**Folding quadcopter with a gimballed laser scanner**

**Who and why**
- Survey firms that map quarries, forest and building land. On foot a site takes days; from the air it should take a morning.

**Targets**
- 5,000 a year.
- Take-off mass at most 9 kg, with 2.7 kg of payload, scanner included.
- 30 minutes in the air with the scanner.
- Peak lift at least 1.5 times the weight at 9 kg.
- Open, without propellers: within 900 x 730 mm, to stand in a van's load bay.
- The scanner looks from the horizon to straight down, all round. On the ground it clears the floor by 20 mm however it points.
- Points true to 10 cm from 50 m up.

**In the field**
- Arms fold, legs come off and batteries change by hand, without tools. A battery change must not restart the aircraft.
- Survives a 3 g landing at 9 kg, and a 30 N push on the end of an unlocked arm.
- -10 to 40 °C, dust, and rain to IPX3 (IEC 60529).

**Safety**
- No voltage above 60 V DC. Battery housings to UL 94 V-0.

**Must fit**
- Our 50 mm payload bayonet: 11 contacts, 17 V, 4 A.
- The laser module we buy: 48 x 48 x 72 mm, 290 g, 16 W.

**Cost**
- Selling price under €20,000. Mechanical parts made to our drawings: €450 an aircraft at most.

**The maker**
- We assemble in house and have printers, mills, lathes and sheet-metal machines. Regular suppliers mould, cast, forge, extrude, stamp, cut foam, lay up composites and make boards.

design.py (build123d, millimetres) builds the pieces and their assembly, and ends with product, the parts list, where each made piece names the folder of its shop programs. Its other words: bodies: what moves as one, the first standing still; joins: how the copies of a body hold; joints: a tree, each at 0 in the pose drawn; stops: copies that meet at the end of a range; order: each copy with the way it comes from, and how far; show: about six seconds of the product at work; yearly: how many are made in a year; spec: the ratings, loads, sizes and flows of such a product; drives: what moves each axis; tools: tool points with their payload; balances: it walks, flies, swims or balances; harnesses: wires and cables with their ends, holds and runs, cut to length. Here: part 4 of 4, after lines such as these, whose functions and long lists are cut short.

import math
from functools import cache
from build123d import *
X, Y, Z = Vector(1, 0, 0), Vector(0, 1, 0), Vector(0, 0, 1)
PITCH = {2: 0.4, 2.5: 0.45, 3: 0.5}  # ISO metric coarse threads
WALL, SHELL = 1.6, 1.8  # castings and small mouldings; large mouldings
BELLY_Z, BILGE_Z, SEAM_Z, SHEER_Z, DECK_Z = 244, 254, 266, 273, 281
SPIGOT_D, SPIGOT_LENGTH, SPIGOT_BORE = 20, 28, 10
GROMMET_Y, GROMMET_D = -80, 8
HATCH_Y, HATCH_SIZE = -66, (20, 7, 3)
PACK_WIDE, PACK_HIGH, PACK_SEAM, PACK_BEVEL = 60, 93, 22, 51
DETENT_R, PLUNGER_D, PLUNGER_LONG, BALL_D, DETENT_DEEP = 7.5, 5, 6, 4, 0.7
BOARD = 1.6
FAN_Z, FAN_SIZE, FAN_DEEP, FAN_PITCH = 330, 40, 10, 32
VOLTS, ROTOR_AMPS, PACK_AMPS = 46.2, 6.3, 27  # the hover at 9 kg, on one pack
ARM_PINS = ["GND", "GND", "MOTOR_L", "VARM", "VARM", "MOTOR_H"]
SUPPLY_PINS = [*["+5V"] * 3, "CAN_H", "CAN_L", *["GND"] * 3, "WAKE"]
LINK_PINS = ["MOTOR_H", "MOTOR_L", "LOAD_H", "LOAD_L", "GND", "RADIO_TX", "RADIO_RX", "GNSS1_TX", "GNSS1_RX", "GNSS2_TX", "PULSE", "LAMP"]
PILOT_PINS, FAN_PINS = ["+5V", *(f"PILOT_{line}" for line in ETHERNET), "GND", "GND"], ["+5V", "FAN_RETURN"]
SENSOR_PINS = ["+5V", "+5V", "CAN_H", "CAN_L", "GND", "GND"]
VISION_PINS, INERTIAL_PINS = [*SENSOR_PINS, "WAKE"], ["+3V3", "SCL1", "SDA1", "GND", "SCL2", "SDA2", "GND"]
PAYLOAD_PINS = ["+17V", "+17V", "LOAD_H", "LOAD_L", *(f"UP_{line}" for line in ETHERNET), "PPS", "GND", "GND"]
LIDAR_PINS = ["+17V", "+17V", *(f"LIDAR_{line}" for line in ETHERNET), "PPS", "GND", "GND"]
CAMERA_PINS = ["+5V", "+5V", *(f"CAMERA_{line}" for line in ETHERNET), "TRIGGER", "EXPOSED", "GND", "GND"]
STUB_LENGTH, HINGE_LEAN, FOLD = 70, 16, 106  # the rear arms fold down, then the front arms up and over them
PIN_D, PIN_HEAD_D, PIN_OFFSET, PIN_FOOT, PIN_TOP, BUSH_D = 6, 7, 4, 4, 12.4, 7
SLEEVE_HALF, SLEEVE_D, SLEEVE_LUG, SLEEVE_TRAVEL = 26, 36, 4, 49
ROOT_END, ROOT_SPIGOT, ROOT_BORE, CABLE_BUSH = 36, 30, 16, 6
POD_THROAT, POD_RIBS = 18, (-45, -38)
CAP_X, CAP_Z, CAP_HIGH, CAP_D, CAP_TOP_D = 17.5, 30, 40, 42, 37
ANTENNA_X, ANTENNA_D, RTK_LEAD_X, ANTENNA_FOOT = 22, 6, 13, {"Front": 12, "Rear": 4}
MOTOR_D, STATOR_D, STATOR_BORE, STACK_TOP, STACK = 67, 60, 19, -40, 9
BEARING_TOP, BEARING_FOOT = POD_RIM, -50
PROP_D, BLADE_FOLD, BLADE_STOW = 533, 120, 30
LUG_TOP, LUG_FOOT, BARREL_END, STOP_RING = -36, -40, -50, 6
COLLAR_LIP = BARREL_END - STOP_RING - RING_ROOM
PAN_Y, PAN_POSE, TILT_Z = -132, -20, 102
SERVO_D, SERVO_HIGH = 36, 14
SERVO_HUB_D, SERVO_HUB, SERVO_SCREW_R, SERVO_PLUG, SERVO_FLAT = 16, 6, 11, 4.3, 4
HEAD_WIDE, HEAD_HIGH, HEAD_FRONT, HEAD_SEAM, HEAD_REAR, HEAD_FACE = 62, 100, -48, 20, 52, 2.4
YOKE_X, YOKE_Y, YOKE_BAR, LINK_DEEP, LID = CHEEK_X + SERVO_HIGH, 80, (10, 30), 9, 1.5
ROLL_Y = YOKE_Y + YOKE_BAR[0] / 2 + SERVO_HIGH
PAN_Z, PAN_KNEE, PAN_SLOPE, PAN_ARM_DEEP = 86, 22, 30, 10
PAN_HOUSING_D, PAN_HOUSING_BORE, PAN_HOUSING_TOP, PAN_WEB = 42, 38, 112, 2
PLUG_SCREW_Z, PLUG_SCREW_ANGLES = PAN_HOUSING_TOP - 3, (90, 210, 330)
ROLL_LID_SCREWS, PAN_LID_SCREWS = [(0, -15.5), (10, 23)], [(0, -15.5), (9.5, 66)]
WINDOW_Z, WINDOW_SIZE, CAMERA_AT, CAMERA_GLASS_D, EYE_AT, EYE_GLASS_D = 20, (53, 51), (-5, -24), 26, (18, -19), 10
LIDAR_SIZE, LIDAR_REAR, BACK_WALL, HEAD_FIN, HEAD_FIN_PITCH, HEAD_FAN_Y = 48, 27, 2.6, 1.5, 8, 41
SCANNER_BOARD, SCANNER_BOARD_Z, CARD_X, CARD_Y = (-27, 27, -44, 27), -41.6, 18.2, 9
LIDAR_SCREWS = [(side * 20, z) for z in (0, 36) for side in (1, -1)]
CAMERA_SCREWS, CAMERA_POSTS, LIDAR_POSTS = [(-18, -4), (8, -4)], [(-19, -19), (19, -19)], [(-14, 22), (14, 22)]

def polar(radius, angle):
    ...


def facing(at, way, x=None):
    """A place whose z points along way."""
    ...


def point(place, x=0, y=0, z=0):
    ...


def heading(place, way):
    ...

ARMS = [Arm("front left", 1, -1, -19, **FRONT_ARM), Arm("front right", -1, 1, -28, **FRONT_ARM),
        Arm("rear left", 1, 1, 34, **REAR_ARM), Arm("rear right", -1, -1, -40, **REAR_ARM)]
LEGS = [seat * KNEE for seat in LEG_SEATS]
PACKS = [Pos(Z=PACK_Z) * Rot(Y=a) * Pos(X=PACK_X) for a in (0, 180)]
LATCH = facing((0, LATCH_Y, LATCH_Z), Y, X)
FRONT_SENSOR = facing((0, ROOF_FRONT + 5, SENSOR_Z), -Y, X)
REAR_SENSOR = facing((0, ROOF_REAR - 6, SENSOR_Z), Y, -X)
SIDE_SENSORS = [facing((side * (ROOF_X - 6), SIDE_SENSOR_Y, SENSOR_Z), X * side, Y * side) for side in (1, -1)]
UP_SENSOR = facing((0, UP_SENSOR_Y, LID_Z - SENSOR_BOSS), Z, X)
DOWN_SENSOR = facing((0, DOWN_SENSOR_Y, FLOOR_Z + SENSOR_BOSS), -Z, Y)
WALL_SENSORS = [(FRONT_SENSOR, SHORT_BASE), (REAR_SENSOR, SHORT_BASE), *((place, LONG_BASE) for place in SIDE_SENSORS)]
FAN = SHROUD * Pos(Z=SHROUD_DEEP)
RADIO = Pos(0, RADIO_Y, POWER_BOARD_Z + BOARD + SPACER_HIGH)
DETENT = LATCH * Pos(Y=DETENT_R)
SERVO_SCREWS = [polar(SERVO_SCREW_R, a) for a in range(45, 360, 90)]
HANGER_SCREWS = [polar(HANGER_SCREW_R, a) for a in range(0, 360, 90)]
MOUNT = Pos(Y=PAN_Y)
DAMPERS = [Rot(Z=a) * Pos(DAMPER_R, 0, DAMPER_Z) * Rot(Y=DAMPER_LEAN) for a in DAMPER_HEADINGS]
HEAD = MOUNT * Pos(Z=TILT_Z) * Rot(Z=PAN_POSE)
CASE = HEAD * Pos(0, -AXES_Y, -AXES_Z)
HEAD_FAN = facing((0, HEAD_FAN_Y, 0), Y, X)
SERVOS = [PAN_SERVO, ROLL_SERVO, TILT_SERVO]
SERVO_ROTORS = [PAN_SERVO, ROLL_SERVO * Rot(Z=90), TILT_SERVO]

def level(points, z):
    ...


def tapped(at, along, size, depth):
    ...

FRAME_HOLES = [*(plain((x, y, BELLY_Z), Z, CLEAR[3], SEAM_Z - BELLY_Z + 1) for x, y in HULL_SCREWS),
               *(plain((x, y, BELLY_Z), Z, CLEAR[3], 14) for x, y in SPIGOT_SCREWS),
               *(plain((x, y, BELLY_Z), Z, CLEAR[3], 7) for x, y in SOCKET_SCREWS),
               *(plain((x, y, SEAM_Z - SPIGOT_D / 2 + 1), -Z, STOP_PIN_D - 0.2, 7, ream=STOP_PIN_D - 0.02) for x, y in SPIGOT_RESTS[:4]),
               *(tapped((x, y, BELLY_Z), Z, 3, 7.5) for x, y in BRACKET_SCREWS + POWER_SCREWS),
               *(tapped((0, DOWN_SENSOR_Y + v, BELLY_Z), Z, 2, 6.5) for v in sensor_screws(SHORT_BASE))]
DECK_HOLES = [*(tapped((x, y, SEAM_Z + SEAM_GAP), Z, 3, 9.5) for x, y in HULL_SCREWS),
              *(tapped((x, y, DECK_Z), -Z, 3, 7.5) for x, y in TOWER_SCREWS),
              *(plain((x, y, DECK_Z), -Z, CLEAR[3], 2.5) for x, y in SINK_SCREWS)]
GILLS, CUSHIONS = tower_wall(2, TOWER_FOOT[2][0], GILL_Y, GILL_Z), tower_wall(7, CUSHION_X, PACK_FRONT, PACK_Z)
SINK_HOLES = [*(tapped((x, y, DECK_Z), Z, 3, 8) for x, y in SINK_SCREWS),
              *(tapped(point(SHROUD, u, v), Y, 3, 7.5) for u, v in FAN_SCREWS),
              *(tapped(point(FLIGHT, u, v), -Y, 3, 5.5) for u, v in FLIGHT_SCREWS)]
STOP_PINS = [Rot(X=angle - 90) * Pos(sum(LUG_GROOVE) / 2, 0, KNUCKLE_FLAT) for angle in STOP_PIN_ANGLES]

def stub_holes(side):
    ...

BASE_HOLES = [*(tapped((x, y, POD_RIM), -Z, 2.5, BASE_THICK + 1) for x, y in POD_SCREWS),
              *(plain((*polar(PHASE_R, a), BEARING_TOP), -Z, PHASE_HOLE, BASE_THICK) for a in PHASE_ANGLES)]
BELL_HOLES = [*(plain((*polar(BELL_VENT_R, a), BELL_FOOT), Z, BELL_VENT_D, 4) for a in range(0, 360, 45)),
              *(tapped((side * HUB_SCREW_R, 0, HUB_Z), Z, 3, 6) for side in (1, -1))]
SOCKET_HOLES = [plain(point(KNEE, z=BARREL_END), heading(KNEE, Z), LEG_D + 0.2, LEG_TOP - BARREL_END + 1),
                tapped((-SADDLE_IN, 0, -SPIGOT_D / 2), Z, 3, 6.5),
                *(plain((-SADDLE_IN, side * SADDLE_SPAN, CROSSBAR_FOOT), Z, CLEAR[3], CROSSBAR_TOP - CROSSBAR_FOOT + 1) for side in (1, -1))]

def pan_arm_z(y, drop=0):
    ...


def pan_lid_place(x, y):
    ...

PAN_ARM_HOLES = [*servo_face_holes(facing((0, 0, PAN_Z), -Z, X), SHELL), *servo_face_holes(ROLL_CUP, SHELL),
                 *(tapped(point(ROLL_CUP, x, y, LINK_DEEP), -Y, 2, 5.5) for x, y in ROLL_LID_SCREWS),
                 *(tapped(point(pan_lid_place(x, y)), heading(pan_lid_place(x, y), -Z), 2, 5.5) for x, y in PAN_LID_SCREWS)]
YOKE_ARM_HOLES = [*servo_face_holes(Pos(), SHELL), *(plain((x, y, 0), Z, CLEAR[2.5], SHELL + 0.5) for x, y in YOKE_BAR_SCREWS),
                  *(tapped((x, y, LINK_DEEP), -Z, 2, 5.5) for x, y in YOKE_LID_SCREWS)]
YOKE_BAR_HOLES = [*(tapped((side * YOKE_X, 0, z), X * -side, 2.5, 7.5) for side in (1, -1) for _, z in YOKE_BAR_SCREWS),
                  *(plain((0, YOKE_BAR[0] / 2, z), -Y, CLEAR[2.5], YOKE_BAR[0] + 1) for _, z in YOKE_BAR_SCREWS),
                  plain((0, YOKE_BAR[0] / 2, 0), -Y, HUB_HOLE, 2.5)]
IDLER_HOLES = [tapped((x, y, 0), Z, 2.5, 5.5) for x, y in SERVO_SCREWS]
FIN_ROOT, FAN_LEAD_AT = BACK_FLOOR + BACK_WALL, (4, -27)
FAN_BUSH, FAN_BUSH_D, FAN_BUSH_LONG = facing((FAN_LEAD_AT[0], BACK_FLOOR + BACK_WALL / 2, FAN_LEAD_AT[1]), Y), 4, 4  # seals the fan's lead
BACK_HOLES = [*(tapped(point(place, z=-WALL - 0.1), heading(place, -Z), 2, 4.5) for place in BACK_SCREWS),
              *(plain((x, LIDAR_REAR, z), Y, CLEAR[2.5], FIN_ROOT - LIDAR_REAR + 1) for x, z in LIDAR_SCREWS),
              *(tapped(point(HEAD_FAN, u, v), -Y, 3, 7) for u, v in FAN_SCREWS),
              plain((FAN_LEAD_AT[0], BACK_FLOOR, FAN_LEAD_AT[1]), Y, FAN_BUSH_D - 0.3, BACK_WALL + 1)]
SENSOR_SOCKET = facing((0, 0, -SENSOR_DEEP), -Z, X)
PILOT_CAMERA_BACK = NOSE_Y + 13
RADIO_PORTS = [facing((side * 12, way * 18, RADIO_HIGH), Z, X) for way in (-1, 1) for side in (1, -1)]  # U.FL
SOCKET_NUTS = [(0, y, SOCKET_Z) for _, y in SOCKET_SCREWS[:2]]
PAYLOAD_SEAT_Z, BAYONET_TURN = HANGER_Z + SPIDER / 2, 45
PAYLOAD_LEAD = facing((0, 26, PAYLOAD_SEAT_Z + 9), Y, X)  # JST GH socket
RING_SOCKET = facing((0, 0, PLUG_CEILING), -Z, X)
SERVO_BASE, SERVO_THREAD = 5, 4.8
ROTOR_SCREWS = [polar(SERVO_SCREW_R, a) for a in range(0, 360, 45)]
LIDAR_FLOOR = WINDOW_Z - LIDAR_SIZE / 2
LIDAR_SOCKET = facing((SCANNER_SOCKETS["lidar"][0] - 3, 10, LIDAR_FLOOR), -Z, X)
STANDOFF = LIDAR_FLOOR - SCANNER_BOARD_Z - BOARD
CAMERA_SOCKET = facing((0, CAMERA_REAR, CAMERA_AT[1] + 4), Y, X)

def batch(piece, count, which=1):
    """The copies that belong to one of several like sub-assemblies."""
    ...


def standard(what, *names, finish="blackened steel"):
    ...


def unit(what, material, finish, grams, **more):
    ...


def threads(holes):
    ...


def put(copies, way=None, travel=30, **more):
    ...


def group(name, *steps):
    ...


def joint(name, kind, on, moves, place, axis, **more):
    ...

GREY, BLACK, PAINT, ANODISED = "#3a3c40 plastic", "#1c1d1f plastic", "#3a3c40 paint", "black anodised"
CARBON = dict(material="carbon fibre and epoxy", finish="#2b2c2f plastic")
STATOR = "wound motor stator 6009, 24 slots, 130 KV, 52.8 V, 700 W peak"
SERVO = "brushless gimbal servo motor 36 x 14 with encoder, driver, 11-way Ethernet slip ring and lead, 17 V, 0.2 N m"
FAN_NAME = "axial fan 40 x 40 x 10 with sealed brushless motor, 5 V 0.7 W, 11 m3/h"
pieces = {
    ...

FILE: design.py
    **standard("INSERT M3x5.7", "Lever insert", finish="brass"),
    **standard("ISO2338 3x6", "Sleeve stop pin", finish="stainless steel"),
    **standard("ISO2338 3x10", "Stub dowel", finish="stainless steel"),
    **standard("ISO2338 2x24", "Leg pin", finish="stainless steel"),
    **standard("ISO2338 6x12", "Trunnion", finish="stainless steel"),  # class h8: a push fit in its bearing
    **standard("BEARING 696", "Bearing outer ring", "Bearing inner ring", finish="steel"),
    **standard("ORING 29x2", "Sleeve O-ring", finish="black rubber"),
    **standard("ORING 20x2", "Collar O-ring", finish="black rubber"),
    **{name: unit("spacer sleeve 3.2 x 6 x 5.5", "stainless steel", "stainless steel", 0.9) for name in ("Lever spacer", "Hub spacer", "Pivot spacer", "Radio spacer")},
    **{f"{where} wave washer": unit(f"light wave spring washer 6.4 x 12, 0.9 high when free, {rate} N/mm", "stainless spring steel", "stainless steel", 0.1, flexible=True)
       for where, rate in (("Lever", 100), ("Pivot", 40))},
    "Lever washer": unit("large washer ISO 7093 M3 x 9", "stainless steel", "blackened steel", 0.35),
    "Pivot washer": unit("PTFE washer 6.4 x 12 x 0.5", "PTFE", "white plastic", 0.1),
    "Hinge bush": unit("flanged wrapped bronze bush 6 x 7 x 4, flange 13, for 120 MPa", "bronze CuSn8", "bronze", 0.8),
    "Hinge spring": unit("disc spring DIN 2093 B, 12.5 x 6.2 x 0.5, 293 N", "stainless spring steel", "stainless steel", 0.36, flexible=True),
    **{name: unit("blind rivet 2.4 x 6, dome, stainless, grip 2 to 4", "stainless steel", "blackened steel", 0.25, set=True) for name in ("Root rivet", "Pod rivet")},
    "Pod limiter": unit("headed compression limiter for M2.5, 4 x 5", "aluminium", "aluminium", 0.12),
    **{f"Plunger {part}": unit("smooth spring ball plunger 5 x 6, 11 to 18 N", "stainless steel", "stainless steel", grams) for part, grams in (("body", 0.5), ("ball", 0.26))},
    "Safety rope": unit("wire rope 1, 7 x 7, with two crimped stop sleeves, 500 N", "stainless steel wire rope", "blackened steel", 0.5),
    "Hull seal": unit("form-in-place silicone gasket, dispensed bead", "silicone", "#3a3c40 rubber", 0.7),
    "Cheek foil": unit("self-adhesive polyester sealing ring 32 x 10 x 0.2", "PET", "black plastic", 0.2),
    "Fan guard": unit("finger guard for a 40 fan", "stainless steel", "blackened steel", 2.5),
    "Standoff": unit("hexagon standoff M2.5 x 36, male and female", "brass", "brass", 5.2,
                     threads=[{"male": True, "d": 2.5, "pitch": PITCH[2.5], "from": [0, 0, 0], "to": [0, 0, 4.5]}, *threads([tapped((0, 0, -STANDOFF), Z, 2.5, 6)])]),
    "Link radio": unit("shielded video link radio module with heat sink, 2.4 and 5.8 GHz, four U.FL, two Ethernet ports and UART on a 2 x 8 header, 5 V 7 W", "aluminium and FR4", ANODISED, 34),
    "Radio socket": unit("board socket strip 2 x 8, pitch 2, surface mount", "plastic and copper", "black plastic", 0.5),
    "Cover gasket": unit("self-adhesive closed-cell foam strip 2 x 1.5, cut to 690", "EPDM foam", "black rubber", 0.4),
    "Grommet": unit("rubber grommet 8 x 4 x 1.5", "rubber", "black rubber", 0.25),
    "Fan cable bush": unit("rubber cable grommet 4 x 1.6 x 4", "rubber", "black rubber", 0.05),
    **{f"{where} cable bush": unit(f"slit rubber cable grommet {d} x 5 x {CABLE_BUSH}", "rubber", "black rubber", grams)
       for where, d, grams in (("Stub", SPIGOT_BORE, 0.4), ("Pod", POD_THROAT, 1.6))},
    "Front arm tube": unit("roll-wrapped carbon tube 22 x 20, cut to 244 and cross-drilled", grams=25, **CARBON),
    "Rear arm tube": unit("roll-wrapped carbon tube 22 x 20, cut to 208 and cross-drilled", grams=21, **CARBON),
    "Leg tube": unit("roll-wrapped carbon tube 20 x 17, cut to 254 and cross-drilled", grams=34, **CARBON),
    "Skid tube": unit("roll-wrapped carbon tube 16 x 14, cut to 322", grams=24, **CARBON),
    "Stator stack": unit(STATOR, "laminated silicon steel", "steel", 95),
    "Stator windings": unit(STATOR, "enamelled copper", "copper", 40),
    "Magnet ring": unit("outrunner motor rotor ring 67 x 14.5 with 28 magnets", "steel ring with neodymium magnets", "blackened steel", 54),
    "Front link antenna": unit("dual-band dipole antenna 2.4 and 5.8 GHz, 6 x 56, with coaxial lead", "copper in plastic", "black plastic", 3),
    "Rear link antenna": unit("dual-band helical antenna 2.4 and 5.8 GHz, 6 x 24, with coaxial lead", "copper in plastic", "black plastic", 2),
    "RTK antenna": unit("multi-band GNSS helix antenna 27 x 38 with amplifier and coaxial lead", "copper on polyimide", "#b8862d plastic", 14),
    "Short sensor bar": unit("stereo camera and infrared rangefinder module with its own depth processor, CAN, 44 base, 5 V 1 W", "plastic and glass", "#0b0d12 plastic", 7),
    "Long sensor bar": unit("stereo camera and infrared rangefinder module with its own depth processor, CAN, 122 base, 5 V 1 W", "plastic and glass", "#0b0d12 plastic", 13),
    "Pilot camera": unit("FPV camera module 19 x 19, 145 degrees, video over Ethernet, 5 V 1 W", "plastic and glass", "#0b0d12 plastic", 8),
    "Fan frame": unit(FAN_NAME, "pbt, glass-filled", "black plastic", 9.9),
    "Fan rotor": unit(FAN_NAME, "pbt, glass-filled, on a steel ring magnet", "dark grey plastic", 6.8),
    "USB socket": unit("USB-C board socket, upright", "stainless steel and plastic", "stainless steel", 0.6),
    "Card socket": unit("microSD board socket, push-push, with a 256 GB card", "stainless steel and plastic", "stainless steel", 0.8),
    "Cell stack": unit("lithium-polymer pouch cell stack 12S, 46.2 V, 5.935 Ah", "lithium cells in foil", "aluminium", 1210),
    "Battery plug": unit("blade battery connector, female, 5-way with guide holes, 60 V 50 A", "PA6 and copper", "black plastic", 12),
    "Battery socket": unit("blade battery connector, male, 5-way with guide pins, 60 V 50 A, on a board pedestal", "PA6-GF30 and copper", "black plastic", 36,
                           threads=threads(tapped(at, Z, 3, 6) for at in SOCKET_NUTS)),
    "Light pipe": unit("light pipe 3 x 6", "PC", "#4fae6a plastic", 0.05),
    "Payload socket": unit("payload bayonet socket 50 with 11 spring contacts for supply, CAN, time pulse and Ethernet, and release button, 17 V 4 A", "aluminium and plastic", ANODISED, 36,
                           threads=threads(tapped(at, Z, 2.5, 3.8) for at in level(HANGER_SCREWS, PAYLOAD_SEAT_Z))),
    "Payload ring": unit("payload bayonet adapter ring 44 with 11 contacts, 17 V 4 A", "aluminium and plastic", ANODISED, 22,
                         threads=threads(tapped((*polar(PAN_HOUSING_BORE / 2, a), PLUG_SCREW_Z), (*polar(-1, a), 0), 2, 3.5) for a in PLUG_SCREW_ANGLES)),
    "Gimbal motor base": unit(SERVO, "aluminium, steel and copper", ANODISED, 28, threads=threads(tapped(at, Z, 2.5, SERVO_THREAD) for at in level(SERVO_SCREWS, 0))),
    "Gimbal motor rotor": unit(SERVO, "aluminium, steel and magnets", ANODISED, 22, threads=threads(tapped(at, -Z, 2.5, SERVO_THREAD) for at in level(ROTOR_SCREWS, SERVO_HIGH))),
    "Lidar unit": unit("laser scanner module with rotating prisms, 240,000 points/s over Ethernet, PPS input, 17 V 16 W", "aluminium and glass", ANODISED, 290,
                       threads=threads([*(tapped((x, LIDAR_REAR, z), -Y, 2.5, 5) for x, z in LIDAR_SCREWS), *(tapped(at, Z, 2.5, 5) for at in level(CAMERA_SCREWS + LIDAR_POSTS, LIDAR_FLOOR))])),
    "Mapping camera": unit("camera module 20 megapixels with positioning camera, Ethernet, trigger and exposure lines, 5 V 4 W", "aluminium and glass", "#0b0d12 plastic", 55,
                           threads=threads(tapped(at, Z, 2.5, 5) for at in level(CAMERA_POSTS, SCANNER_BOARD_Z + BOARD))),
    "Scanner window": unit("coated infrared window glass 53 x 51 x 1.2", "glass", "#1f9488 plastic", 8),
    "Camera glass": unit("coated window glass 26 x 1", "glass", "clear", 1.3),
    "Positioning camera glass": unit("coated window glass 10 x 1", "glass", "clear", 0.2),
}
for name, holes in {"Centre frame": FRAME_HOLES, "Deck": DECK_HOLES, "Heat sink": SINK_HOLES, "Left hinge stub": stub_holes(1), "Right hinge stub": stub_holes(-1),
                    "Motor base": BASE_HOLES, "Motor bell": BELL_HOLES, "Leg socket": SOCKET_HOLES, "Pan arm": PAN_ARM_HOLES, "Yoke arm": YOKE_ARM_HOLES,
                    "Yoke bar": YOKE_BAR_HOLES, "Idler drum": IDLER_HOLES, "Scanner back": BACK_HOLES}.items():
    pieces[name]["threads"] = threads(holes)

bodies = {"fuselage": ["Centre frame-1"], "fan": ["Fan rotor-1"], "scanner fan": ["Fan rotor-2"], "battery lever": ["Battery lever-1"], "latch ball": ["Plunger ball-1"]}
joints, stops, drives = [], [], []
joins = [["Beacon lens-1", "Top cover-1", "glue"], ["Beacon lens-2", "Centre frame-1", "glue"], ["Power button-1", "Top cover-1", "glue"],
         ["Grommet-1", "Centre frame-1", "snap"], ["Pilot camera-1", "Centre frame-1", "glue"],
         ["Lever insert-1", "Tower-1", "press"],  # knurled, and set hot
         ["Payload ring-1", "Payload socket-1", "snap"],  # a bayonet, which the socket's button locks
         ["Flight board pad-1", "Heat sink-1", "glue"],  # all thermal pads only stick by their own tack
         *([mesh, "Centre frame-1", "glue"] for mesh in batch("Vent mesh", 2)),
         *([piece, "Tower-1", "glue"] for piece in batch("Gill mesh", 2) + batch("Battery cushion", 2) + batch("Isolator", 4)),
         *([piece, "Inertial ballast-1", "glue"] for piece in ["Inertial board-1", *batch("Isolator", 4)]),
         *([socket, "Power board-1", "solder"] for socket in ["Radio socket-1", *batch("Battery socket", 2)]),
         *([f"Socket gasket-{n}", f"Battery socket-{n}", "glue"] for n in (1, 2)), *([dowel, "Centre frame-1", "press"] for dowel in batch("Stub dowel", 4)),
         ["Hull seal-1", "Centre frame-1", "glue"], ["Tower gasket-1", "Deck-1", "glue"], ["Plunger body-1", "Tower-1", "glue"],
         *([rope, spider, "linked"] for rope in batch("Safety rope", 4) for spider in ("Nose bracket-1", "Hanging plate-1")),
         ["Cover gasket-1", "Tower-1", "glue"], ["Short sensor bar-4", "Centre frame-1", "glue"],
         *([bar, "Top cover-1", "glue"] for bar in batch("Short sensor bar", 3) + batch("Long sensor bar", 2)),  # screws hold each bar; this is sealant round its windows
         *([cap, "Top cover-1", "press"] for cap in batch("Port cap", 2)), *([port, "Vision board-1", "solder"] for port in batch("USB socket", 2)),
         *([damper, spider, "snap"] for damper in batch("Damper", 4) for spider in ("Nose bracket-1", "Hanging plate-1"))]
arm_steps, motor_steps, propeller_steps, leg_steps, battery_steps = [], [], [], [], []
STUBS = ["Left hinge stub-1", "Right hinge stub-1", "Left hinge stub-2", "Right hinge stub-2"]


def unlocked(arm):
    """The sleeve is drawn back, and both blades lie beside the arm."""
    return {f"{arm.name} sleeve.turn": -90, f"{arm.name} sleeve.slide": SLEEVE_TRAVEL, f"{arm.name} blade 1": 90, f"{arm.name} blade 2": -90,
            f"{arm.name} rotor": (90 + BLADE_STOW * arm.fold_way - arm.prop_angle) % 360}


for n, (arm, stub) in enumerate(zip(ARMS, STUBS), 1):
    name, end, m = arm.name, "Front" if arm.front else "Rear", 2 - n % 2
    tube, lens, post, antenna = (f"{end} {piece}-{m}" for piece in ("arm tube", "lamp lens", "antenna post", "link antenna"))
    rtk = [] if arm.front else [f"RTK antenna-{m}", f"Antenna cap-{m}"]
    root, sleeve, pod, base, stack, coils, board, bell, shaft, magnets = (f"{piece}-{n}" for piece in (
        "Arm root", "Lock sleeve", "Motor pod", "Motor base", "Stator stack", "Stator windings", "Drive board", "Motor bell", "Motor shaft", "Magnet ring"))
    bushes, pins, outers, inners, plates = (batch(piece, 2, n) for piece in ("Hinge bush", "Hinge pin", "Bearing outer ring", "Bearing inner ring", "Hub plate"))
    stop_pins, blades = batch("Sleeve stop pin", 3, n), batch("Anticlockwise blade" if arm.spin > 0 else "Clockwise blade", 2, 2 - arm.front)
    hub = {piece: batch(piece, 2, n) for piece in ("Hub spacer", "Hub screw", "Pivot spacer", "Pivot washer", "Pivot wave washer", "Pivot screw", "Pivot nut")}
    springs, root_rivets, pod_rivets = (batch(piece, 2, n) for piece in ("Hinge spring", "Root rivet", "Pod rivet"))
    limiters = batch("Pod limiter", 4, n)
    seals = [f"{where.title()} cable bush-{n}" for where in arm.cable_bushes]
    out, up, pin_way = (Vector(heading(place, way)) for place, way in ((arm.pod, X), (arm.pod, Z), (arm.hinge, Z)))

    bodies[f"{name} arm"] = [root, *bushes, *seals[1:], stop_pins[2], tube, pod, lens, post, antenna, *rtk, board, f"Light guide-{n}", f"Drive board pad-{n}",
                             *batch("Pod screw", 4, n), *limiters, *root_rivets, *pod_rivets, base, stack, coils, *outers]
    bodies[f"{name} sleeve"] = [sleeve]
    bodies[f"{name} rotor"] = [bell, shaft, magnets, f"Shaft clip-{n}", *inners, *plates, *sum(hub.values(), [])]
    joins += [*([bush, root, "press"] for bush in bushes), *([pin, stub, "press"] for pin in pins + stop_pins[:2]), [stop_pins[2], root, "press"],
              [tube, root, "glue"], *([piece, pod, "glue"] for piece in (tube, lens, post, antenna)), *([a, b, "glue"] for a, b in zip(rtk, [post] + rtk)),
              [stack, base, "glue"], [f"Drive board pad-{n}", base, "glue"], [f"Light guide-{n}", board, "glue"],
              [coils, board, "solder"], *([race, base, "press"] for race in outers),
              *([race, shaft, "press"] for race in inners),  # a push fit between the shaft's collar and its clip
              [shaft, bell, "press"], [magnets, bell, "glue"], *([seal, bore, "press"] for seal, bore in zip(seals, (stub, pod))),
              *([rivet, tube, "stake"] for rivet in root_rivets + pod_rivets)]

    # The sleeve holds the arm open; folded, the disc springs' friction holds it, 0.6 N m. A front arm folds after the rear one of its side.
    stowed = unlocked(arm)
    if arm.front:
        behind = ARMS[n + 1]
        stowed |= {**unlocked(behind), f"{behind.name} fold": FOLD}
    joints += [joint(f"{name} fold", "hinge", "fuselage", f"{name} arm", arm.hinge * Pos(Y=PIN_OFFSET), Z, range=[0, FOLD], after=stowed, holds_by=[sleeve, stub]),
               joint(f"{name} sleeve", "turn-slide", f"{name} arm", f"{name} sleeve", arm.hinge, X, range={"slide": [0, SLEEVE_TRAVEL], "turn": [-90, 0]},
                     after={f"{name} sleeve.turn": -90}, holds_by=[f"Sleeve O-ring-{n}", sleeve]),
               joint(f"{name} rotor", "hinge", f"{name} arm", f"{name} rotor", arm.pod * Pos(Z=STACK_TOP), Z)]
    for k, (copy, pivot, washer) in enumerate(zip(blades, arm.pivots, hub["Pivot wave washer"]), 1):
        bodies[f"{name} blade {k}"] = [copy]
        joints.append(joint(f"{name} blade {k}", "hinge", f"{name} rotor", f"{name} blade {k}", pivot, Z, range=[-BLADE_FOLD, BLADE_FOLD], holds_by=[washer, copy]))
    stops += [{"joint": f"{name} fold", "at": at, "between": [root, stub]} for at in (0, FOLD)]
    drives.append({"joint": f"{name} rotor", "by": [coils, magnets], "rated": 0.6, "peak": 1.1, "speed": 4800 * 6})

    arm_steps += [group(f"{name} root", put(root), *(put(piece[k], pin_way * way, 12) for piece in (bushes, springs) for k, way in enumerate((1, -1)))),
                  group(f"{name} arm", put(stub), put(f"Sleeve O-ring-{n}", out, 45),
                        *(put(pin, heading(arm.hinge * place, Z), 10) for pin, place in zip(stop_pins, STOP_PINS)),
                        put(f"@{name} root", out, 40), put(pins[0], pin_way, 15), put(pins[1], -pin_way, 15),
                        put(sleeve, out, 100, turn={"at": point(arm.hinge), "axis": list(out), "angle": -90}), put(stop_pins[2], pin_way, 10),
                        put(tube, out, 40), put(pod, out, 40),
                        *(put(rivet, heading(place, Z), 10) for rivet, place in zip(root_rivets + pod_rivets, arm.root_rivets + arm.pod_rivets)),
                        put(lens, out, 10), put(antenna, up, 20), put(post, up, 60), *(put(piece, up, 45) for piece in rtk)),
                  # The harness is drawn through the open bore; then a slit bush closes round it at each end.
                  group(f"{name} wired arm", put(f"@{name} arm"), put(seals[0], -out, 10), put(seals[1], path=[list(out * 20), list(up * -50)])),
                  put(f"@{name} wired arm", Z, 40)]
    motor_steps += [group(f"{name} bell", put(bell), put(shaft, up, 20), put(magnets, up, 25)),
                    group(f"{name} motor", put(base), put([outers[0], inners[0]], up, 12), put([outers[1], inners[1]], -up, 12), put([stack, coils], -up, 25),
                          put(f"@{name} bell", -up, 30), put(f"Shaft clip-{n}", path=[heading(arm.rotor, X * -10), list(up * 10)]),
                          put(f"Drive board pad-{n}", up, 10), put(board, up, 10), put(f"Light guide-{n}", up, 15)),
                    put(f"@{name} motor", -up, 30), put(limiters, up, 15), put(batch("Pod screw", 4, n), up, 15)]
    propeller_steps += [group(f"{name} propeller", put(plates[0]), put(hub["Pivot screw"], up, 20), put(hub["Pivot spacer"] + hub["Hub spacer"], -up, 20),
                              put(hub["Pivot washer"], -up, 20), put(blades, -up, 30), put(hub["Pivot wave washer"], -up, 20), put(plates[1], -up, 20), put(hub["Pivot nut"], -up, 20)),
                        put(f"@{name} propeller", -up, 30), put(hub["Hub screw"], -up, 20)]

for n, (name, leg, pack) in enumerate(zip(("left", "right"), LEGS, PACKS), 1):
    socket, collar, stop, seal, tube, tee, skid = (f"{piece}-{n}" for piece in ("Leg socket", "Leg collar", "Leg stop ring", "Collar O-ring", "Leg tube", "Skid tee", "Skid tube"))
    pads, down, along = batch("Skid pad", 2, n), Vector(heading(leg, -Z)), Vector(heading(leg, Y))
    pins = batch("Leg pin", 2, n)
    bodies[f"{name} leg"], bodies[f"{name} collar"] = [tube, stop, seal, tee, skid, *pads, *pins], [collar]
    joins += [*([pin, tube, "glue"] for pin in pins), [stop, tube, "glue"], [tee, tube, "glue"], [skid, tee, "glue"], *([foot, skid, "press"] for foot in pads)]
    joints += [joint(f"{name} leg", "slide", "fuselage", f"{name} leg", leg * Pos(Z=LUG_TOP), -Z, range=[0, 50], comes_out=True, lifted=True,
                     after={f"{name} collar": -90}, holds_by=[collar, socket]),
               joint(f"{name} collar", "hinge", f"{name} leg", f"{name} collar", leg * Pos(Z=COLLAR_LIP), Z, range=[-90, 0], holds_by=[seal, collar])]
    leg_steps += [group(f"{name} strut", put(tube), put(stop, -down, 50), put(pins[0], heading(leg, X)), put(seal, down, 230)), put(f"@{name} strut", down, 50),
                  put(collar, down, 240, turn={"at": point(leg), "axis": list(-down), "angle": -90}),
                  group(f"{name} skid", put(tee), put(skid, along, 200), put(pads[0], -along, 45), put(pads[1], along, 45)), put(f"@{name} skid", down, 40),
                  put(pins[1], heading(leg, X))]

    tray, lid, cells, board, plug = (f"{piece}-{n}" for piece in ("Battery tray", "Battery lid", "Cell stack", "Battery board", "Battery plug"))
    pipes, outward = batch("Light pipe", 4, n), Vector(heading(pack, X))
    bodies[f"{name} battery"] = [tray, lid, cells, board, plug, *pipes]
    joins += [[lid, tray, "weld"], [cells, tray, "glue"], [cells, board, "solder"], [plug, board, "solder"], *([pipe, lid, "glue"] for pipe in pipes)]
    joints.append(joint(f"{name} battery", "slide", "fuselage", f"{name} battery", pack * Pos(X=PACK_SEAM), Y, range=[0, 180], comes_out=True,
                        after={"latch detent": DETENT_DEEP, "battery latch": 90}, holds_by=["Battery lever-1", tray]))
    battery_steps += [group(f"{name} cells", put(board), put(plug, -Y, 10), put(cells, Y, 15)), group(f"{name} battery lid", put(lid), put(pipes, outward, 15)),
                      group(f"{name} battery", put(tray), put(f"@{name} cells", outward, 30), put(f"@{name} battery lid", outward, 40)), put(f"@{name} battery", Y, 180)]

bodies["pan link"] = ["Pan arm-1", "Gimbal motor rotor-1", "Gimbal motor base-2", "Pan arm cover-1", "Roll cover-1", *batch("Pan rotor screw", 4),
                      *batch("Gimbal base screw", 4, 2), *batch("Pan cover screw", 2), *batch("Roll cover screw", 2)]
bodies["yoke"] = ["Yoke bar-1", "Gimbal motor rotor-2", "Gimbal motor base-3", "Idler drum-1", "Bearing outer ring-9", *batch("Yoke arm", 2), *batch("Yoke cover", 2),
                  *batch("Roll rotor screw", 2), *batch("Yoke bar screw", 4), *batch("Yoke cover screw", 4), *batch("Gimbal base screw", 8, 2)]
GLASSES = ["Scanner window-1", "Camera glass-1", "Positioning camera glass-1"]
bodies["scanner"] = ["Scanner housing-1", "Scanner back-1", "Gimbal motor rotor-3", "Trunnion-1", "Bearing inner ring-9", *GLASSES, "Lidar unit-1", "Lidar pad-1", "Mapping camera-1",
                     "Scanner board-1", "Card socket-1", *batch("Tilt rotor screw", 4), *batch("Scanner back screw", 4), *batch("Camera screw", 2), *batch("Lidar screw", 4),
                     "Cheek foil-1", "Port cap-3", "Fan frame-2", "Fan guard-1", "Fan cable bush-1", *batch("Scanner fan screw", 4), *batch("Standoff", 2), *batch("Scanner board screw", 4)]
joins += [*([glass, "Scanner housing-1", "glue"] for glass in GLASSES), ["Trunnion-1", "Scanner housing-1", "press"], ["Lidar pad-1", "Lidar unit-1", "glue"],
          ["Cheek foil-1", "Scanner housing-1", "glue"], ["Port cap-3", "Scanner housing-1", "press"], ["Card socket-1", "Scanner board-1", "solder"],
          ["Fan cable bush-1", "Scanner back-1", "press"], ["Bearing outer ring-9", "Idler drum-1", "glue"], ["Bearing inner ring-9", "Trunnion-1", "press"]]
joints += [joint("pan", "hinge", "fuselage", "pan link", HEAD * Pos(Z=PAN_Z + 7), Z, range=[-320 - PAN_POSE, 320 - PAN_POSE]),
           joint("gimbal roll", "hinge", "pan link", "yoke", HEAD * Pos(Y=ROLL_Y - 7), Y, range=[-45, 45]),
           joint("tilt", "hinge", "yoke", "scanner", HEAD, -X, range=[-120, 30]),
           joint("battery latch", "hinge", "fuselage", "battery lever", LATCH, Z, range=[0, 90], after={"latch detent": DETENT_DEEP}, holds_by=["Plunger ball-1", "Battery lever-1"]),
           joint("latch detent", "slide", "fuselage", "latch ball", DETENT, -Z, range=[0, DETENT_DEEP], holds_by=["Plunger body-1", "Plunger ball-1"]),
           joint("scanner fan", "hinge", "scanner", "scanner fan", CASE * HEAD_FAN * Pos(Z=2), Z),
           joint("fan", "hinge", "fuselage", "fan", FAN * Pos(Z=2), Z)]
drives += [{"joint": name, "by": [f"Gimbal motor base-{n}", f"Gimbal motor rotor-{n}"], "rated": 0.1, "peak": 0.2, "speed": 90} for n, name in enumerate(("pan", "gimbal roll", "tilt"), 1)]
drives += [{"joint": name, "by": [f"Fan frame-{n}", f"Fan rotor-{n}"], "rated": 0.001, "peak": 0.002, "speed": 6000 * 6} for n, name in enumerate(("fan", "scanner fan"), 1)]

LEFT, AFT = (Vector(heading(HEAD, way)) for way in (X, Y))
gimbal_steps = [
    group("optics", put("Lidar unit-1"), put("Mapping camera-1", -Z, 20), put(batch("Camera screw", 2), -Z, 45), put(batch("Standoff", 2), -Z, 10),
          group("scanner board", put("Scanner board-1"), put("Card socket-1", Z, 10)), put("@scanner board", -Z, 20), put(batch("Scanner board screw", 4), -Z, 10),
          put("Lidar pad-1", AFT, 10), put("Scanner back-1", AFT, 40), put(batch("Lidar screw", 4), AFT, 30), put("Fan cable bush-1", AFT, 30),
          put(["Fan frame-2", "Fan rotor-2"], AFT, 20), put("Fan guard-1", AFT, 10), put(batch("Scanner fan screw", 4), AFT, 20)),
    group("idler", put("Idler drum-1"), put(["Bearing outer ring-9", "Bearing inner ring-9"], -LEFT, 10)),
    group("roll drive", put("Yoke bar-1"), put(["Gimbal motor base-2", "Gimbal motor rotor-2"], AFT, 15), put(batch("Roll rotor screw", 2), -AFT, 20),
          put("Yoke arm-2", -LEFT, 15), put(batch("Yoke bar screw", 2, 2), -LEFT, 20)),
    group("pan drive", put("Pan housing-1"), put(["Gimbal motor base-1", "Gimbal motor rotor-1"], -Z, 25), put(batch("Gimbal base screw", 4), Z, 20),
          put("Payload ring-1", Z, 15), *(put(f"Payload ring screw-{n}", heading(HEAD * Rot(Z=a), X), 10) for n, a in enumerate(PLUG_SCREW_ANGLES, 1)),
          put("Pan arm-1", -Z, 15), put(batch("Pan rotor screw", 4), -Z, 20)),
    group("gimbal", put("Scanner housing-1"), put(GLASSES, -AFT, 10), put("Trunnion-1", LEFT, 15), put(["Gimbal motor base-3", "Gimbal motor rotor-3"], -LEFT, 15),
          put(batch("Tilt rotor screw", 4), LEFT, 75), put("Cheek foil-1", LEFT, 15), put("@optics", AFT, 80), put("Port cap-3", LEFT, 10),
          put(batch("Scanner back screw", 2), Z, 10), put(batch("Scanner back screw", 2, 2), -Z, 10),
          put("@idler", LEFT, 15), put("@roll drive", path=[list(LEFT * -8), list(AFT * 80)]), put(batch("Gimbal base screw", 4, 3), -LEFT, 20),
          put("Yoke arm-1", LEFT, 15), put(batch("Gimbal base screw", 4, 4) + batch("Yoke bar screw", 2), LEFT, 20),
          put("Yoke cover-1", LEFT, 10), put(batch("Yoke cover screw", 2), LEFT, 10), put("Yoke cover-2", -LEFT, 10), put(batch("Yoke cover screw", 2, 2), -LEFT, 10)),
    group("payload", put("@pan drive"), put("Pan arm cover-1", -Z, 100),
          *(put(f"Pan cover screw-{n}", heading(HEAD * pan_lid_place(*at), Z), 10) for n, at in enumerate(PAN_LID_SCREWS, 1)),
          put("@gimbal", -AFT, 130), put(batch("Gimbal base screw", 4, 2), AFT, 20), put("Roll cover-1", AFT, 10), put(batch("Roll cover screw", 2), AFT, 10)),
    put("@payload", -Z, 30, turn={"at": point(HEAD), "axis": [0, 0, 1], "angle": BAYONET_TURN})]

order = [
    put("Centre frame-1"), put(["Grommet-1", "Beacon lens-2"], -Z, 10), put(["Short sensor bar-4", *batch("Vent mesh", 2)], Z), put(batch("Belly sensor screw", 2), Z),
    group("power board", put("Power board-1"), put(["Radio socket-1", *batch("Battery socket", 2)], Z, 10)), put("@power board", Z), put(batch("Battery socket screw", 4), -Z, 20),
    put(batch("Radio spacer", 4), Z), put("Link radio-1", Z), put(batch("Power board screw", 4), Z), put(batch("Socket gasket", 2), Z, 90),
    put("Pilot camera-1", Z), put(batch("Stub dowel", 4), Z), *arm_steps, put(batch("Leg socket", 2), Z, 60), put(batch("Spigot screw", 6), -Z, 20), *motor_steps,
    group("avionics", put("Heat sink-1"), put("Flight board pad-1", Y, 10), put("Flight board-1", Y, 10), put(batch("Flight board screw", 4), Y, 10),
          put("Fan shroud-1", -Y, 20), put(["Fan frame-1", "Fan rotor-1"], -Y, 10), put(batch("Fan screw", 4), -Y, 25)),
    group("deck", put("Deck-1"), put("Tower gasket-1", Z, 10), put("@avionics", Z, 10), put(batch("Heat sink screw", 2), -Z, 25)),
    put("Hull seal-1", in_place="poured"), put("@deck", Z, 100), put(batch("Hull screw", 12), -Z, 35),
    group("tower", put("Tower-1"), put(["Lever insert-1", "Plunger body-1", "Plunger ball-1", *batch("Battery cushion", 2)], Y, 10),
          *(put(f"Gill mesh-{n}", path=[heading(gill, Z * -10), [0, 0, 110]]) for n, gill in enumerate(GILLS, 1))),
    put("@tower", Z, 100), put(batch("Tower screw", 4), Z, 115), put(batch("Isolator", 4), Z, 10), put("Inertial ballast-1", Z, 10), put("Inertial board-1", Z, 10),
    group("top cover", put("Top cover-1"), put("Beacon lens-1", Z, 10), put("Power button-1", -Z),
          *(put(copy, path=[heading(place, Z * -7), [0, 0, -25]]) for copy, (place, _) in zip(batch("Short sensor bar", 2) + batch("Long sensor bar", 2), WALL_SENSORS)),
          put(batch("Wall sensor screw", 8), -Z), put("Short sensor bar-3", -Z), put(batch("Top sensor screw", 2), -Z),
          group("vision board", put("Vision board-1"), put(batch("USB socket", 2), Z, 10)), put("@vision board", -Z), put(batch("Vision board screw", 4), -Z),
          put(batch("Port cap", 2), Z, 10)),
    put("Cover gasket-1", Z), put("@top cover", Z), put(batch("Cover screw", 4), Z), *leg_steps,
    put("Nose bracket-1", -Z, 20), put(batch("Bracket screw", 4), -Z, 15),
    *(put(f"Damper-{n}", heading(place, -Z), 20) for n, place in enumerate(DAMPERS, 1)),
    group("mount", put("Hanging plate-1"), put("Payload socket-1", Z, 10), put(batch("Payload socket screw", 4), -Z, 10)), put("@mount", -Z, 20),
    put(batch("Safety rope", 4), in_place="threaded"),
    *gimbal_steps, *propeller_steps, *battery_steps,
    *(put(f"{piece}-1", Y, 25) for piece in ("Lever spacer", "Battery lever", "Lever wave washer", "Lever washer", "Lever screw"))]


def spun(turns):
    return {f"{arm.name} rotor": arm.spin * 360 * turns for arm in ARMS}


# ---------------------------------------------------------------- wiring
# VBAT   two packs in parallel, 46.2 V (52.8 V full); 18 A in the hover, 27 A at 9 kg, 60 A for seconds. Each pack has a 40 A fuse, switches and a precharge path in its plus
#        -> battery sockets on the power board -> a slow 12.5 A fuse for each arm -> two AWG18 a pole -> drive boards, which measure and limit their current
# WAKE   3.3 V through 100 kilohms in each pack -> supply lead -> vision link -> power key -> GND: both packs switch on or off
# +5V    own fuse and converter on the power board, 3.8 A -> link radio, satellite receivers, pilot camera and belly sensor;
#        by the supply lead to the flight board (fan, inertial board), and on to the vision board (five sensors)
# +17V   own fuse and converter on the power board, 1.9 A -> 2.5 A fuse -> payload lead -> bayonet -> the pan, roll and tilt motors (own drivers, encoders and slip rings)
#        -> scanner board -> laser scanner, and at 5 V the mapping camera and the scanner's fan
# +3V3   a regulator on each board; +12V for the gates on each drive board
# CAN    three buses from the flight board: MOTOR to the four drives alone, CAN to packs and sensors, LOAD to the payload.
#        The drives stop when their commands cease; an aircraft has no brakes and no stop button.
# Data   100 Mbit/s Ethernet from laser scanner and mapping camera to the scanner board, which writes them to its memory card; a preview goes up (UP) to the
#        link radio, as the pilot camera's video does. PPS, the first receiver's time pulse, stamps the points and the exposures.

COLOURS = {"VARM": "red", "+17V": "orange", "+5V": "red", "+3V3": "red", "GND": "black", "RETURN": "black", "H": "yellow", "L": "green",
           "TXP": "blue", "TXN": "grey", "RXP": "brown", "RXN": "violet"}


def wire(net, a, b, gauge, amps):
    live = net[0] == "+" or net in ("VARM", "GND", "FAN_RETURN")
    size = gauge if live else "AWG28 PTFE" if amps > 1 else "AWG30 PTFE"
    return [net, a, b, f"{size} {COLOURS.get(net.split('_')[-1], 'white')}", amps if live else 0.05]


def on_board(copy, ref, **more):
    return {"board": copy, "ref": ref, **more}


def on_unit(copy, by, place, **more):
    return {"on": copy, "by": by, "at": point(place), "out": heading(place, Z), "row": heading(place, X), **more}


def lead(name, after, a, b, nets, amps, via, gauge="AWG28 PTFE", **more):
    """Pin 1 to pin 1, and so on, each CAN and Ethernet pair twisted; amps in each supply wire."""
    return {"name": name, "after": after, "ends": {"a": a, "b": b}, "runs": [{"via": ["a", *via, "b"], "cover": "twisted"}],
            "wires": [wire(net, f"a.{pin}", f"b.{pin}", gauge, amps) for pin, net in enumerate(nets, 1)], **more}


def sensor_lead(name, after, board, ref, copy, place, via):
    return lead(f"{name} sensor lead", after, on_board(board, ref), on_unit(copy, "JST SH 6", place * SENSOR_SOCKET), SENSOR_PINS, 0.1, via, "AWG30 PTFE")


def hub_end(part, n, **more):
    """The socket in a gimbal motor's base, or the lead that leaves its rotor."""
    place, z, by = (SERVOS[n - 1], -SERVO_PLUG, "JST SH 11") if part == "base" else (SERVO_ROTORS[n - 1], SERVO_HIGH + SERVO_PLUG, "lead")
    return on_unit(f"Gimbal motor {part}-{n}", by, place * facing((SERVO_FLAT, 0, z), X, Y), **more)


def gimbal_lead(name, after, a, b, length, way, nets=PAYLOAD_PINS, amps=0.95):
    return lead(name, after, a, b, nets, amps, [length, *(point(HEAD, *at) for at in way)])


harnesses = []
for n, (arm, port) in enumerate(zip(ARMS, RADIO_PORTS), 1):
    end, m = "Front" if arm.front else "Rear", 2 - n % 2
    harness = lead(f"{arm.name} arm", f"@{arm.name} arm", on_board("Power board-1", f"J{2 + n}", fitted_in_place=True, after=f"@{arm.name} wired arm"),
                   on_board(f"Drive board-{n}", "J1", fitted_in_place=True), ARM_PINS, ROTOR_AMPS / 2, [], "AWG18 PTFE", cables=[],
                   holds={where: {"by": f"{where.title()} cable bush-{n}", "at": point(place), "along": heading(place, X), "after": f"{where.title()} cable bush-{n}"}
                          for where, place in arm.cable_bushes.items()},
                   runs=[["a", 42 if arm.front else 37, "stub"], {"via": ["stub", 388 if arm.front else 352, point(arm.hinge), "pod"], "cover": "braid"},
                         ["pod", 50, point(arm.pod, 6, 0, 2), "b"]])
    for core in harness["wires"]:  # each arm has a fuse, and so a net, of its own
        core[0] = core[0].replace("VARM", f"VARM{n}>VARM")
    feeds = [("link", on_unit("Link radio-1", "U.FL", RADIO * port), f"{end} link antenna-{m}", (ANTENNA_X, 0, ANTENNA_FOOT[end]), (100 if arm.front else 75, 40))]
    if not arm.front:
        feeds.append(("satellite", on_board("Power board-1", f"J{4 + n}"), f"RTK antenna-{m}", (RTK_LEAD_X, 0, CAP_Z - 4), (75, 41)))
    for feed, socket, antenna, foot, (inner, outer) in feeds:
        harness["ends"][feed] = {**socket, "exit": [0, -1 if arm.front else 1, 0] if feed == "link" else [arm.side, 0, 0], "after": f"@{arm.name} wired arm"}
        harness["ends"][f"{feed} antenna"] = on_unit(antenna, "lead", arm.pod * facing(foot, -Z, X))
        harness["runs"] += [[feed, inner, point(arm.seat, -SPIGOT_LENGTH - 10), "stub"], ["pod", outer, f"{feed} antenna"]]
        harness["cables"].append({"kind": "coax", "d": 1.13, "from": feed, "to": f"{feed} antenna"})
    harnesses.append(harness)

harnesses += [
    *(sensor_lead(name, "Vision board screw-1", "Vision board-1", f"J{3 + n}", f"Long sensor bar-{n}", SIDE_SENSORS[n - 1], [45]) for n, name in enumerate(("left", "right"), 1)),
    sensor_lead("front", "Vision board screw-1", "Vision board-1", "J2", "Short sensor bar-1", FRONT_SENSOR, [70, [-8, -100, 389]]),
    sensor_lead("rear", "Vision board screw-1", "Vision board-1", "J3", "Short sensor bar-2", REAR_SENSOR, [45]),
    sensor_lead("top", "Vision board screw-1", "Vision board-1", "J6", "Short sensor bar-3", UP_SENSOR, [45]),
    sensor_lead("belly", "Power board screw-1", "Power board-1", "J12", "Short sensor bar-4", DOWN_SENSOR, [45, [0, 70, 264]]),
    lead("flight link", "Power board screw-1", on_board("Power board-1", "J9"), on_board("Flight board-1", "J1", after="Hull screw-1"), LINK_PINS, 0.1, [70, [-5, HATCH_Y, 280]]),
    lead("supply lead", "Power board screw-1", on_board("Power board-1", "J10"), on_board("Flight board-1", "J2", after="Hull screw-1"), SUPPLY_PINS, 0.6, [75, [5, HATCH_Y, 280]], "AWG26 PTFE"),
    lead("pilot camera lead", "Pilot camera-1", on_unit("Pilot camera-1", "JST SH 7", facing((0, PILOT_CAMERA_BACK, SEAM_Z), Y, X)),
         on_board("Power board-1", "J13"), PILOT_PINS, 0.2, [100]),
    lead("fan lead", "Fan screw-1", on_unit("Fan frame-1", "lead", FAN * facing((0, FAN_SIZE / 2, 2), Y, X)), on_board("Flight board-1", "J5"), FAN_PINS, 0.15,
         [70, [-6, -102, 371], [-14, -78, 372]]),
    lead("inertial lead", "Inertial board-1", on_board("Flight board-1", "J4"), on_board("Inertial board-1", "J1"), INERTIAL_PINS, 0.05, [85, [0, -50, 376]], "AWG30 PTFE"),
    lead("vision link", "Tower screw-1", on_board("Flight board-1", "J3"), on_board("Vision board-1", "J1"), VISION_PINS, 0.6, [100, [18, -62, 374], [6, -84, 384]], "AWG26 PTFE"),
    lead("payload lead", "@mount", on_board("Power board-1", "J11", fitted_in_place=True, after="Power board screw-1"),
         on_unit("Payload socket-1", "JST GH 11", MOUNT * PAYLOAD_LEAD), PAYLOAD_PINS, 0.95, [], "AWG26 PTFE",
         holds={"grommet": {"by": "Grommet-1", "at": [0, GROMMET_Y, BELLY_Z + WALL / 2], "along": [0, 0, 1]}},
         runs=[{"via": ["a", 25, "grommet"], "cover": "twisted"}, {"via": ["grommet", 38, "b"], "cover": "braid"}]),
    gimbal_lead("pan lead", "Gimbal base screw-1", hub_end("base", 1), on_unit("Payload ring-1", "JST SH 11", HEAD * RING_SOCKET),
                65, [(x, y, PAN_HOUSING_TOP + z) for x, y, z in ((8, 9, -2), (10, -6, 0), (-4, -11, 1))]),
    gimbal_lead("roll lead", "Pan rotor screw-1", hub_end("rotor", 1), hub_end("base", 2, after="Gimbal base screw-5"),
                145, [(0, y, pan_arm_z(y, 6)) for y in (25, 60, ROLL_Y - 2)] + [(0, ROLL_Y + 5.5, 24)]),
    gimbal_lead("tilt lead", "Gimbal motor rotor-2", hub_end("rotor", 2), hub_end("base", 3, after="Gimbal base screw-9"),
                125, [(1 - YOKE_X, YOKE_Y, 0), (-YOKE_X - 5.5, YOKE_Y - 9, 0)]),
    gimbal_lead("scanner lead", "Tilt rotor screw-1", hub_end("rotor", 3), on_board("Scanner board-1", "J1"), 80, [(-26.5, 15, -8), (-21, 10, -18)]),
    gimbal_lead("lidar lead", "Scanner board screw-1", on_board("Scanner board-1", "J2"), on_unit("Lidar unit-1", "JST SH 9", CASE * LIDAR_SOCKET), 40, [], LIDAR_PINS, 0.5),
    gimbal_lead("camera lead", "Scanner board screw-1", on_board("Scanner board-1", "J3"), on_unit("Mapping camera-1", "JST SH 10", CASE * CAMERA_SOCKET), 30, [], CAMERA_PINS, 0.4),
    lead("scanner fan lead", "Fan frame-2", on_unit("Fan frame-2", "lead", CASE * HEAD_FAN * facing((FAN_LEAD_AT[0], FAN_SIZE / 2, 2), Y, X)),
         on_board("Scanner board-1", "J4", fitted_in_place=True), FAN_PINS, 0.15, [],
         holds={"bush": {"by": "Fan cable bush-1", "at": point(CASE * FAN_BUSH), "along": heading(CASE, Y)}},
         runs=[{"via": ["a", 18, "bush", 22, "b"], "cover": "twisted"}]),
]

product = {
    "name": "LiDAR survey quadcopter",
    "yearly": 5000,
    "pieces": pieces,
    "bodies": bodies,
    "joins": joins,
    "joints": joints,
    "stops": stops,
    "drives": drives,
    "tools": [{"on": "Scanner housing-1", "at": point(HEAD, 0, HEAD_FRONT, WINDOW_Z), "payload_kg": 0},  # the scanner is the gimbal's whole load
              {"on": "Centre frame-1", "at": [0, -30, BELLY_Z], "payload_kg": 1.77}],  # what the scanner leaves of the aircraft's 2.7 kg
    "order": order,
    "harnesses": harnesses,
    "balances": True,
    "show": [{"move": {**spun(2), "pan": 70, "tilt": 20}, "seconds": 1.2},
             {"move": {**spun(7), "pan": -60, "tilt": -90}, "seconds": 1.8, "steady": True},
             {"move": {**spun(11), "pan": 20, "gimbal roll": 25}, "seconds": 1.2, "steady": True},
             {"move": {**spun(14), "tilt": -45, "gimbal roll": -25}, "seconds": 1, "steady": True},
             {"move": {**spun(16), "pan": 0, "tilt": 0, "gimbal roll": 0}, "seconds": 1.2}],
    "spec": {"grams": 6300 + 930, "volts": VOLTS,  # aircraft with both packs, and scanner
             "loads": [{"on": "Motor base-1", "newtons": 40, "way": [0, 0, 1], "at": point(ARMS[0].pod, z=BEARING_FOOT)}]},  # one rotor's peak thrust
}
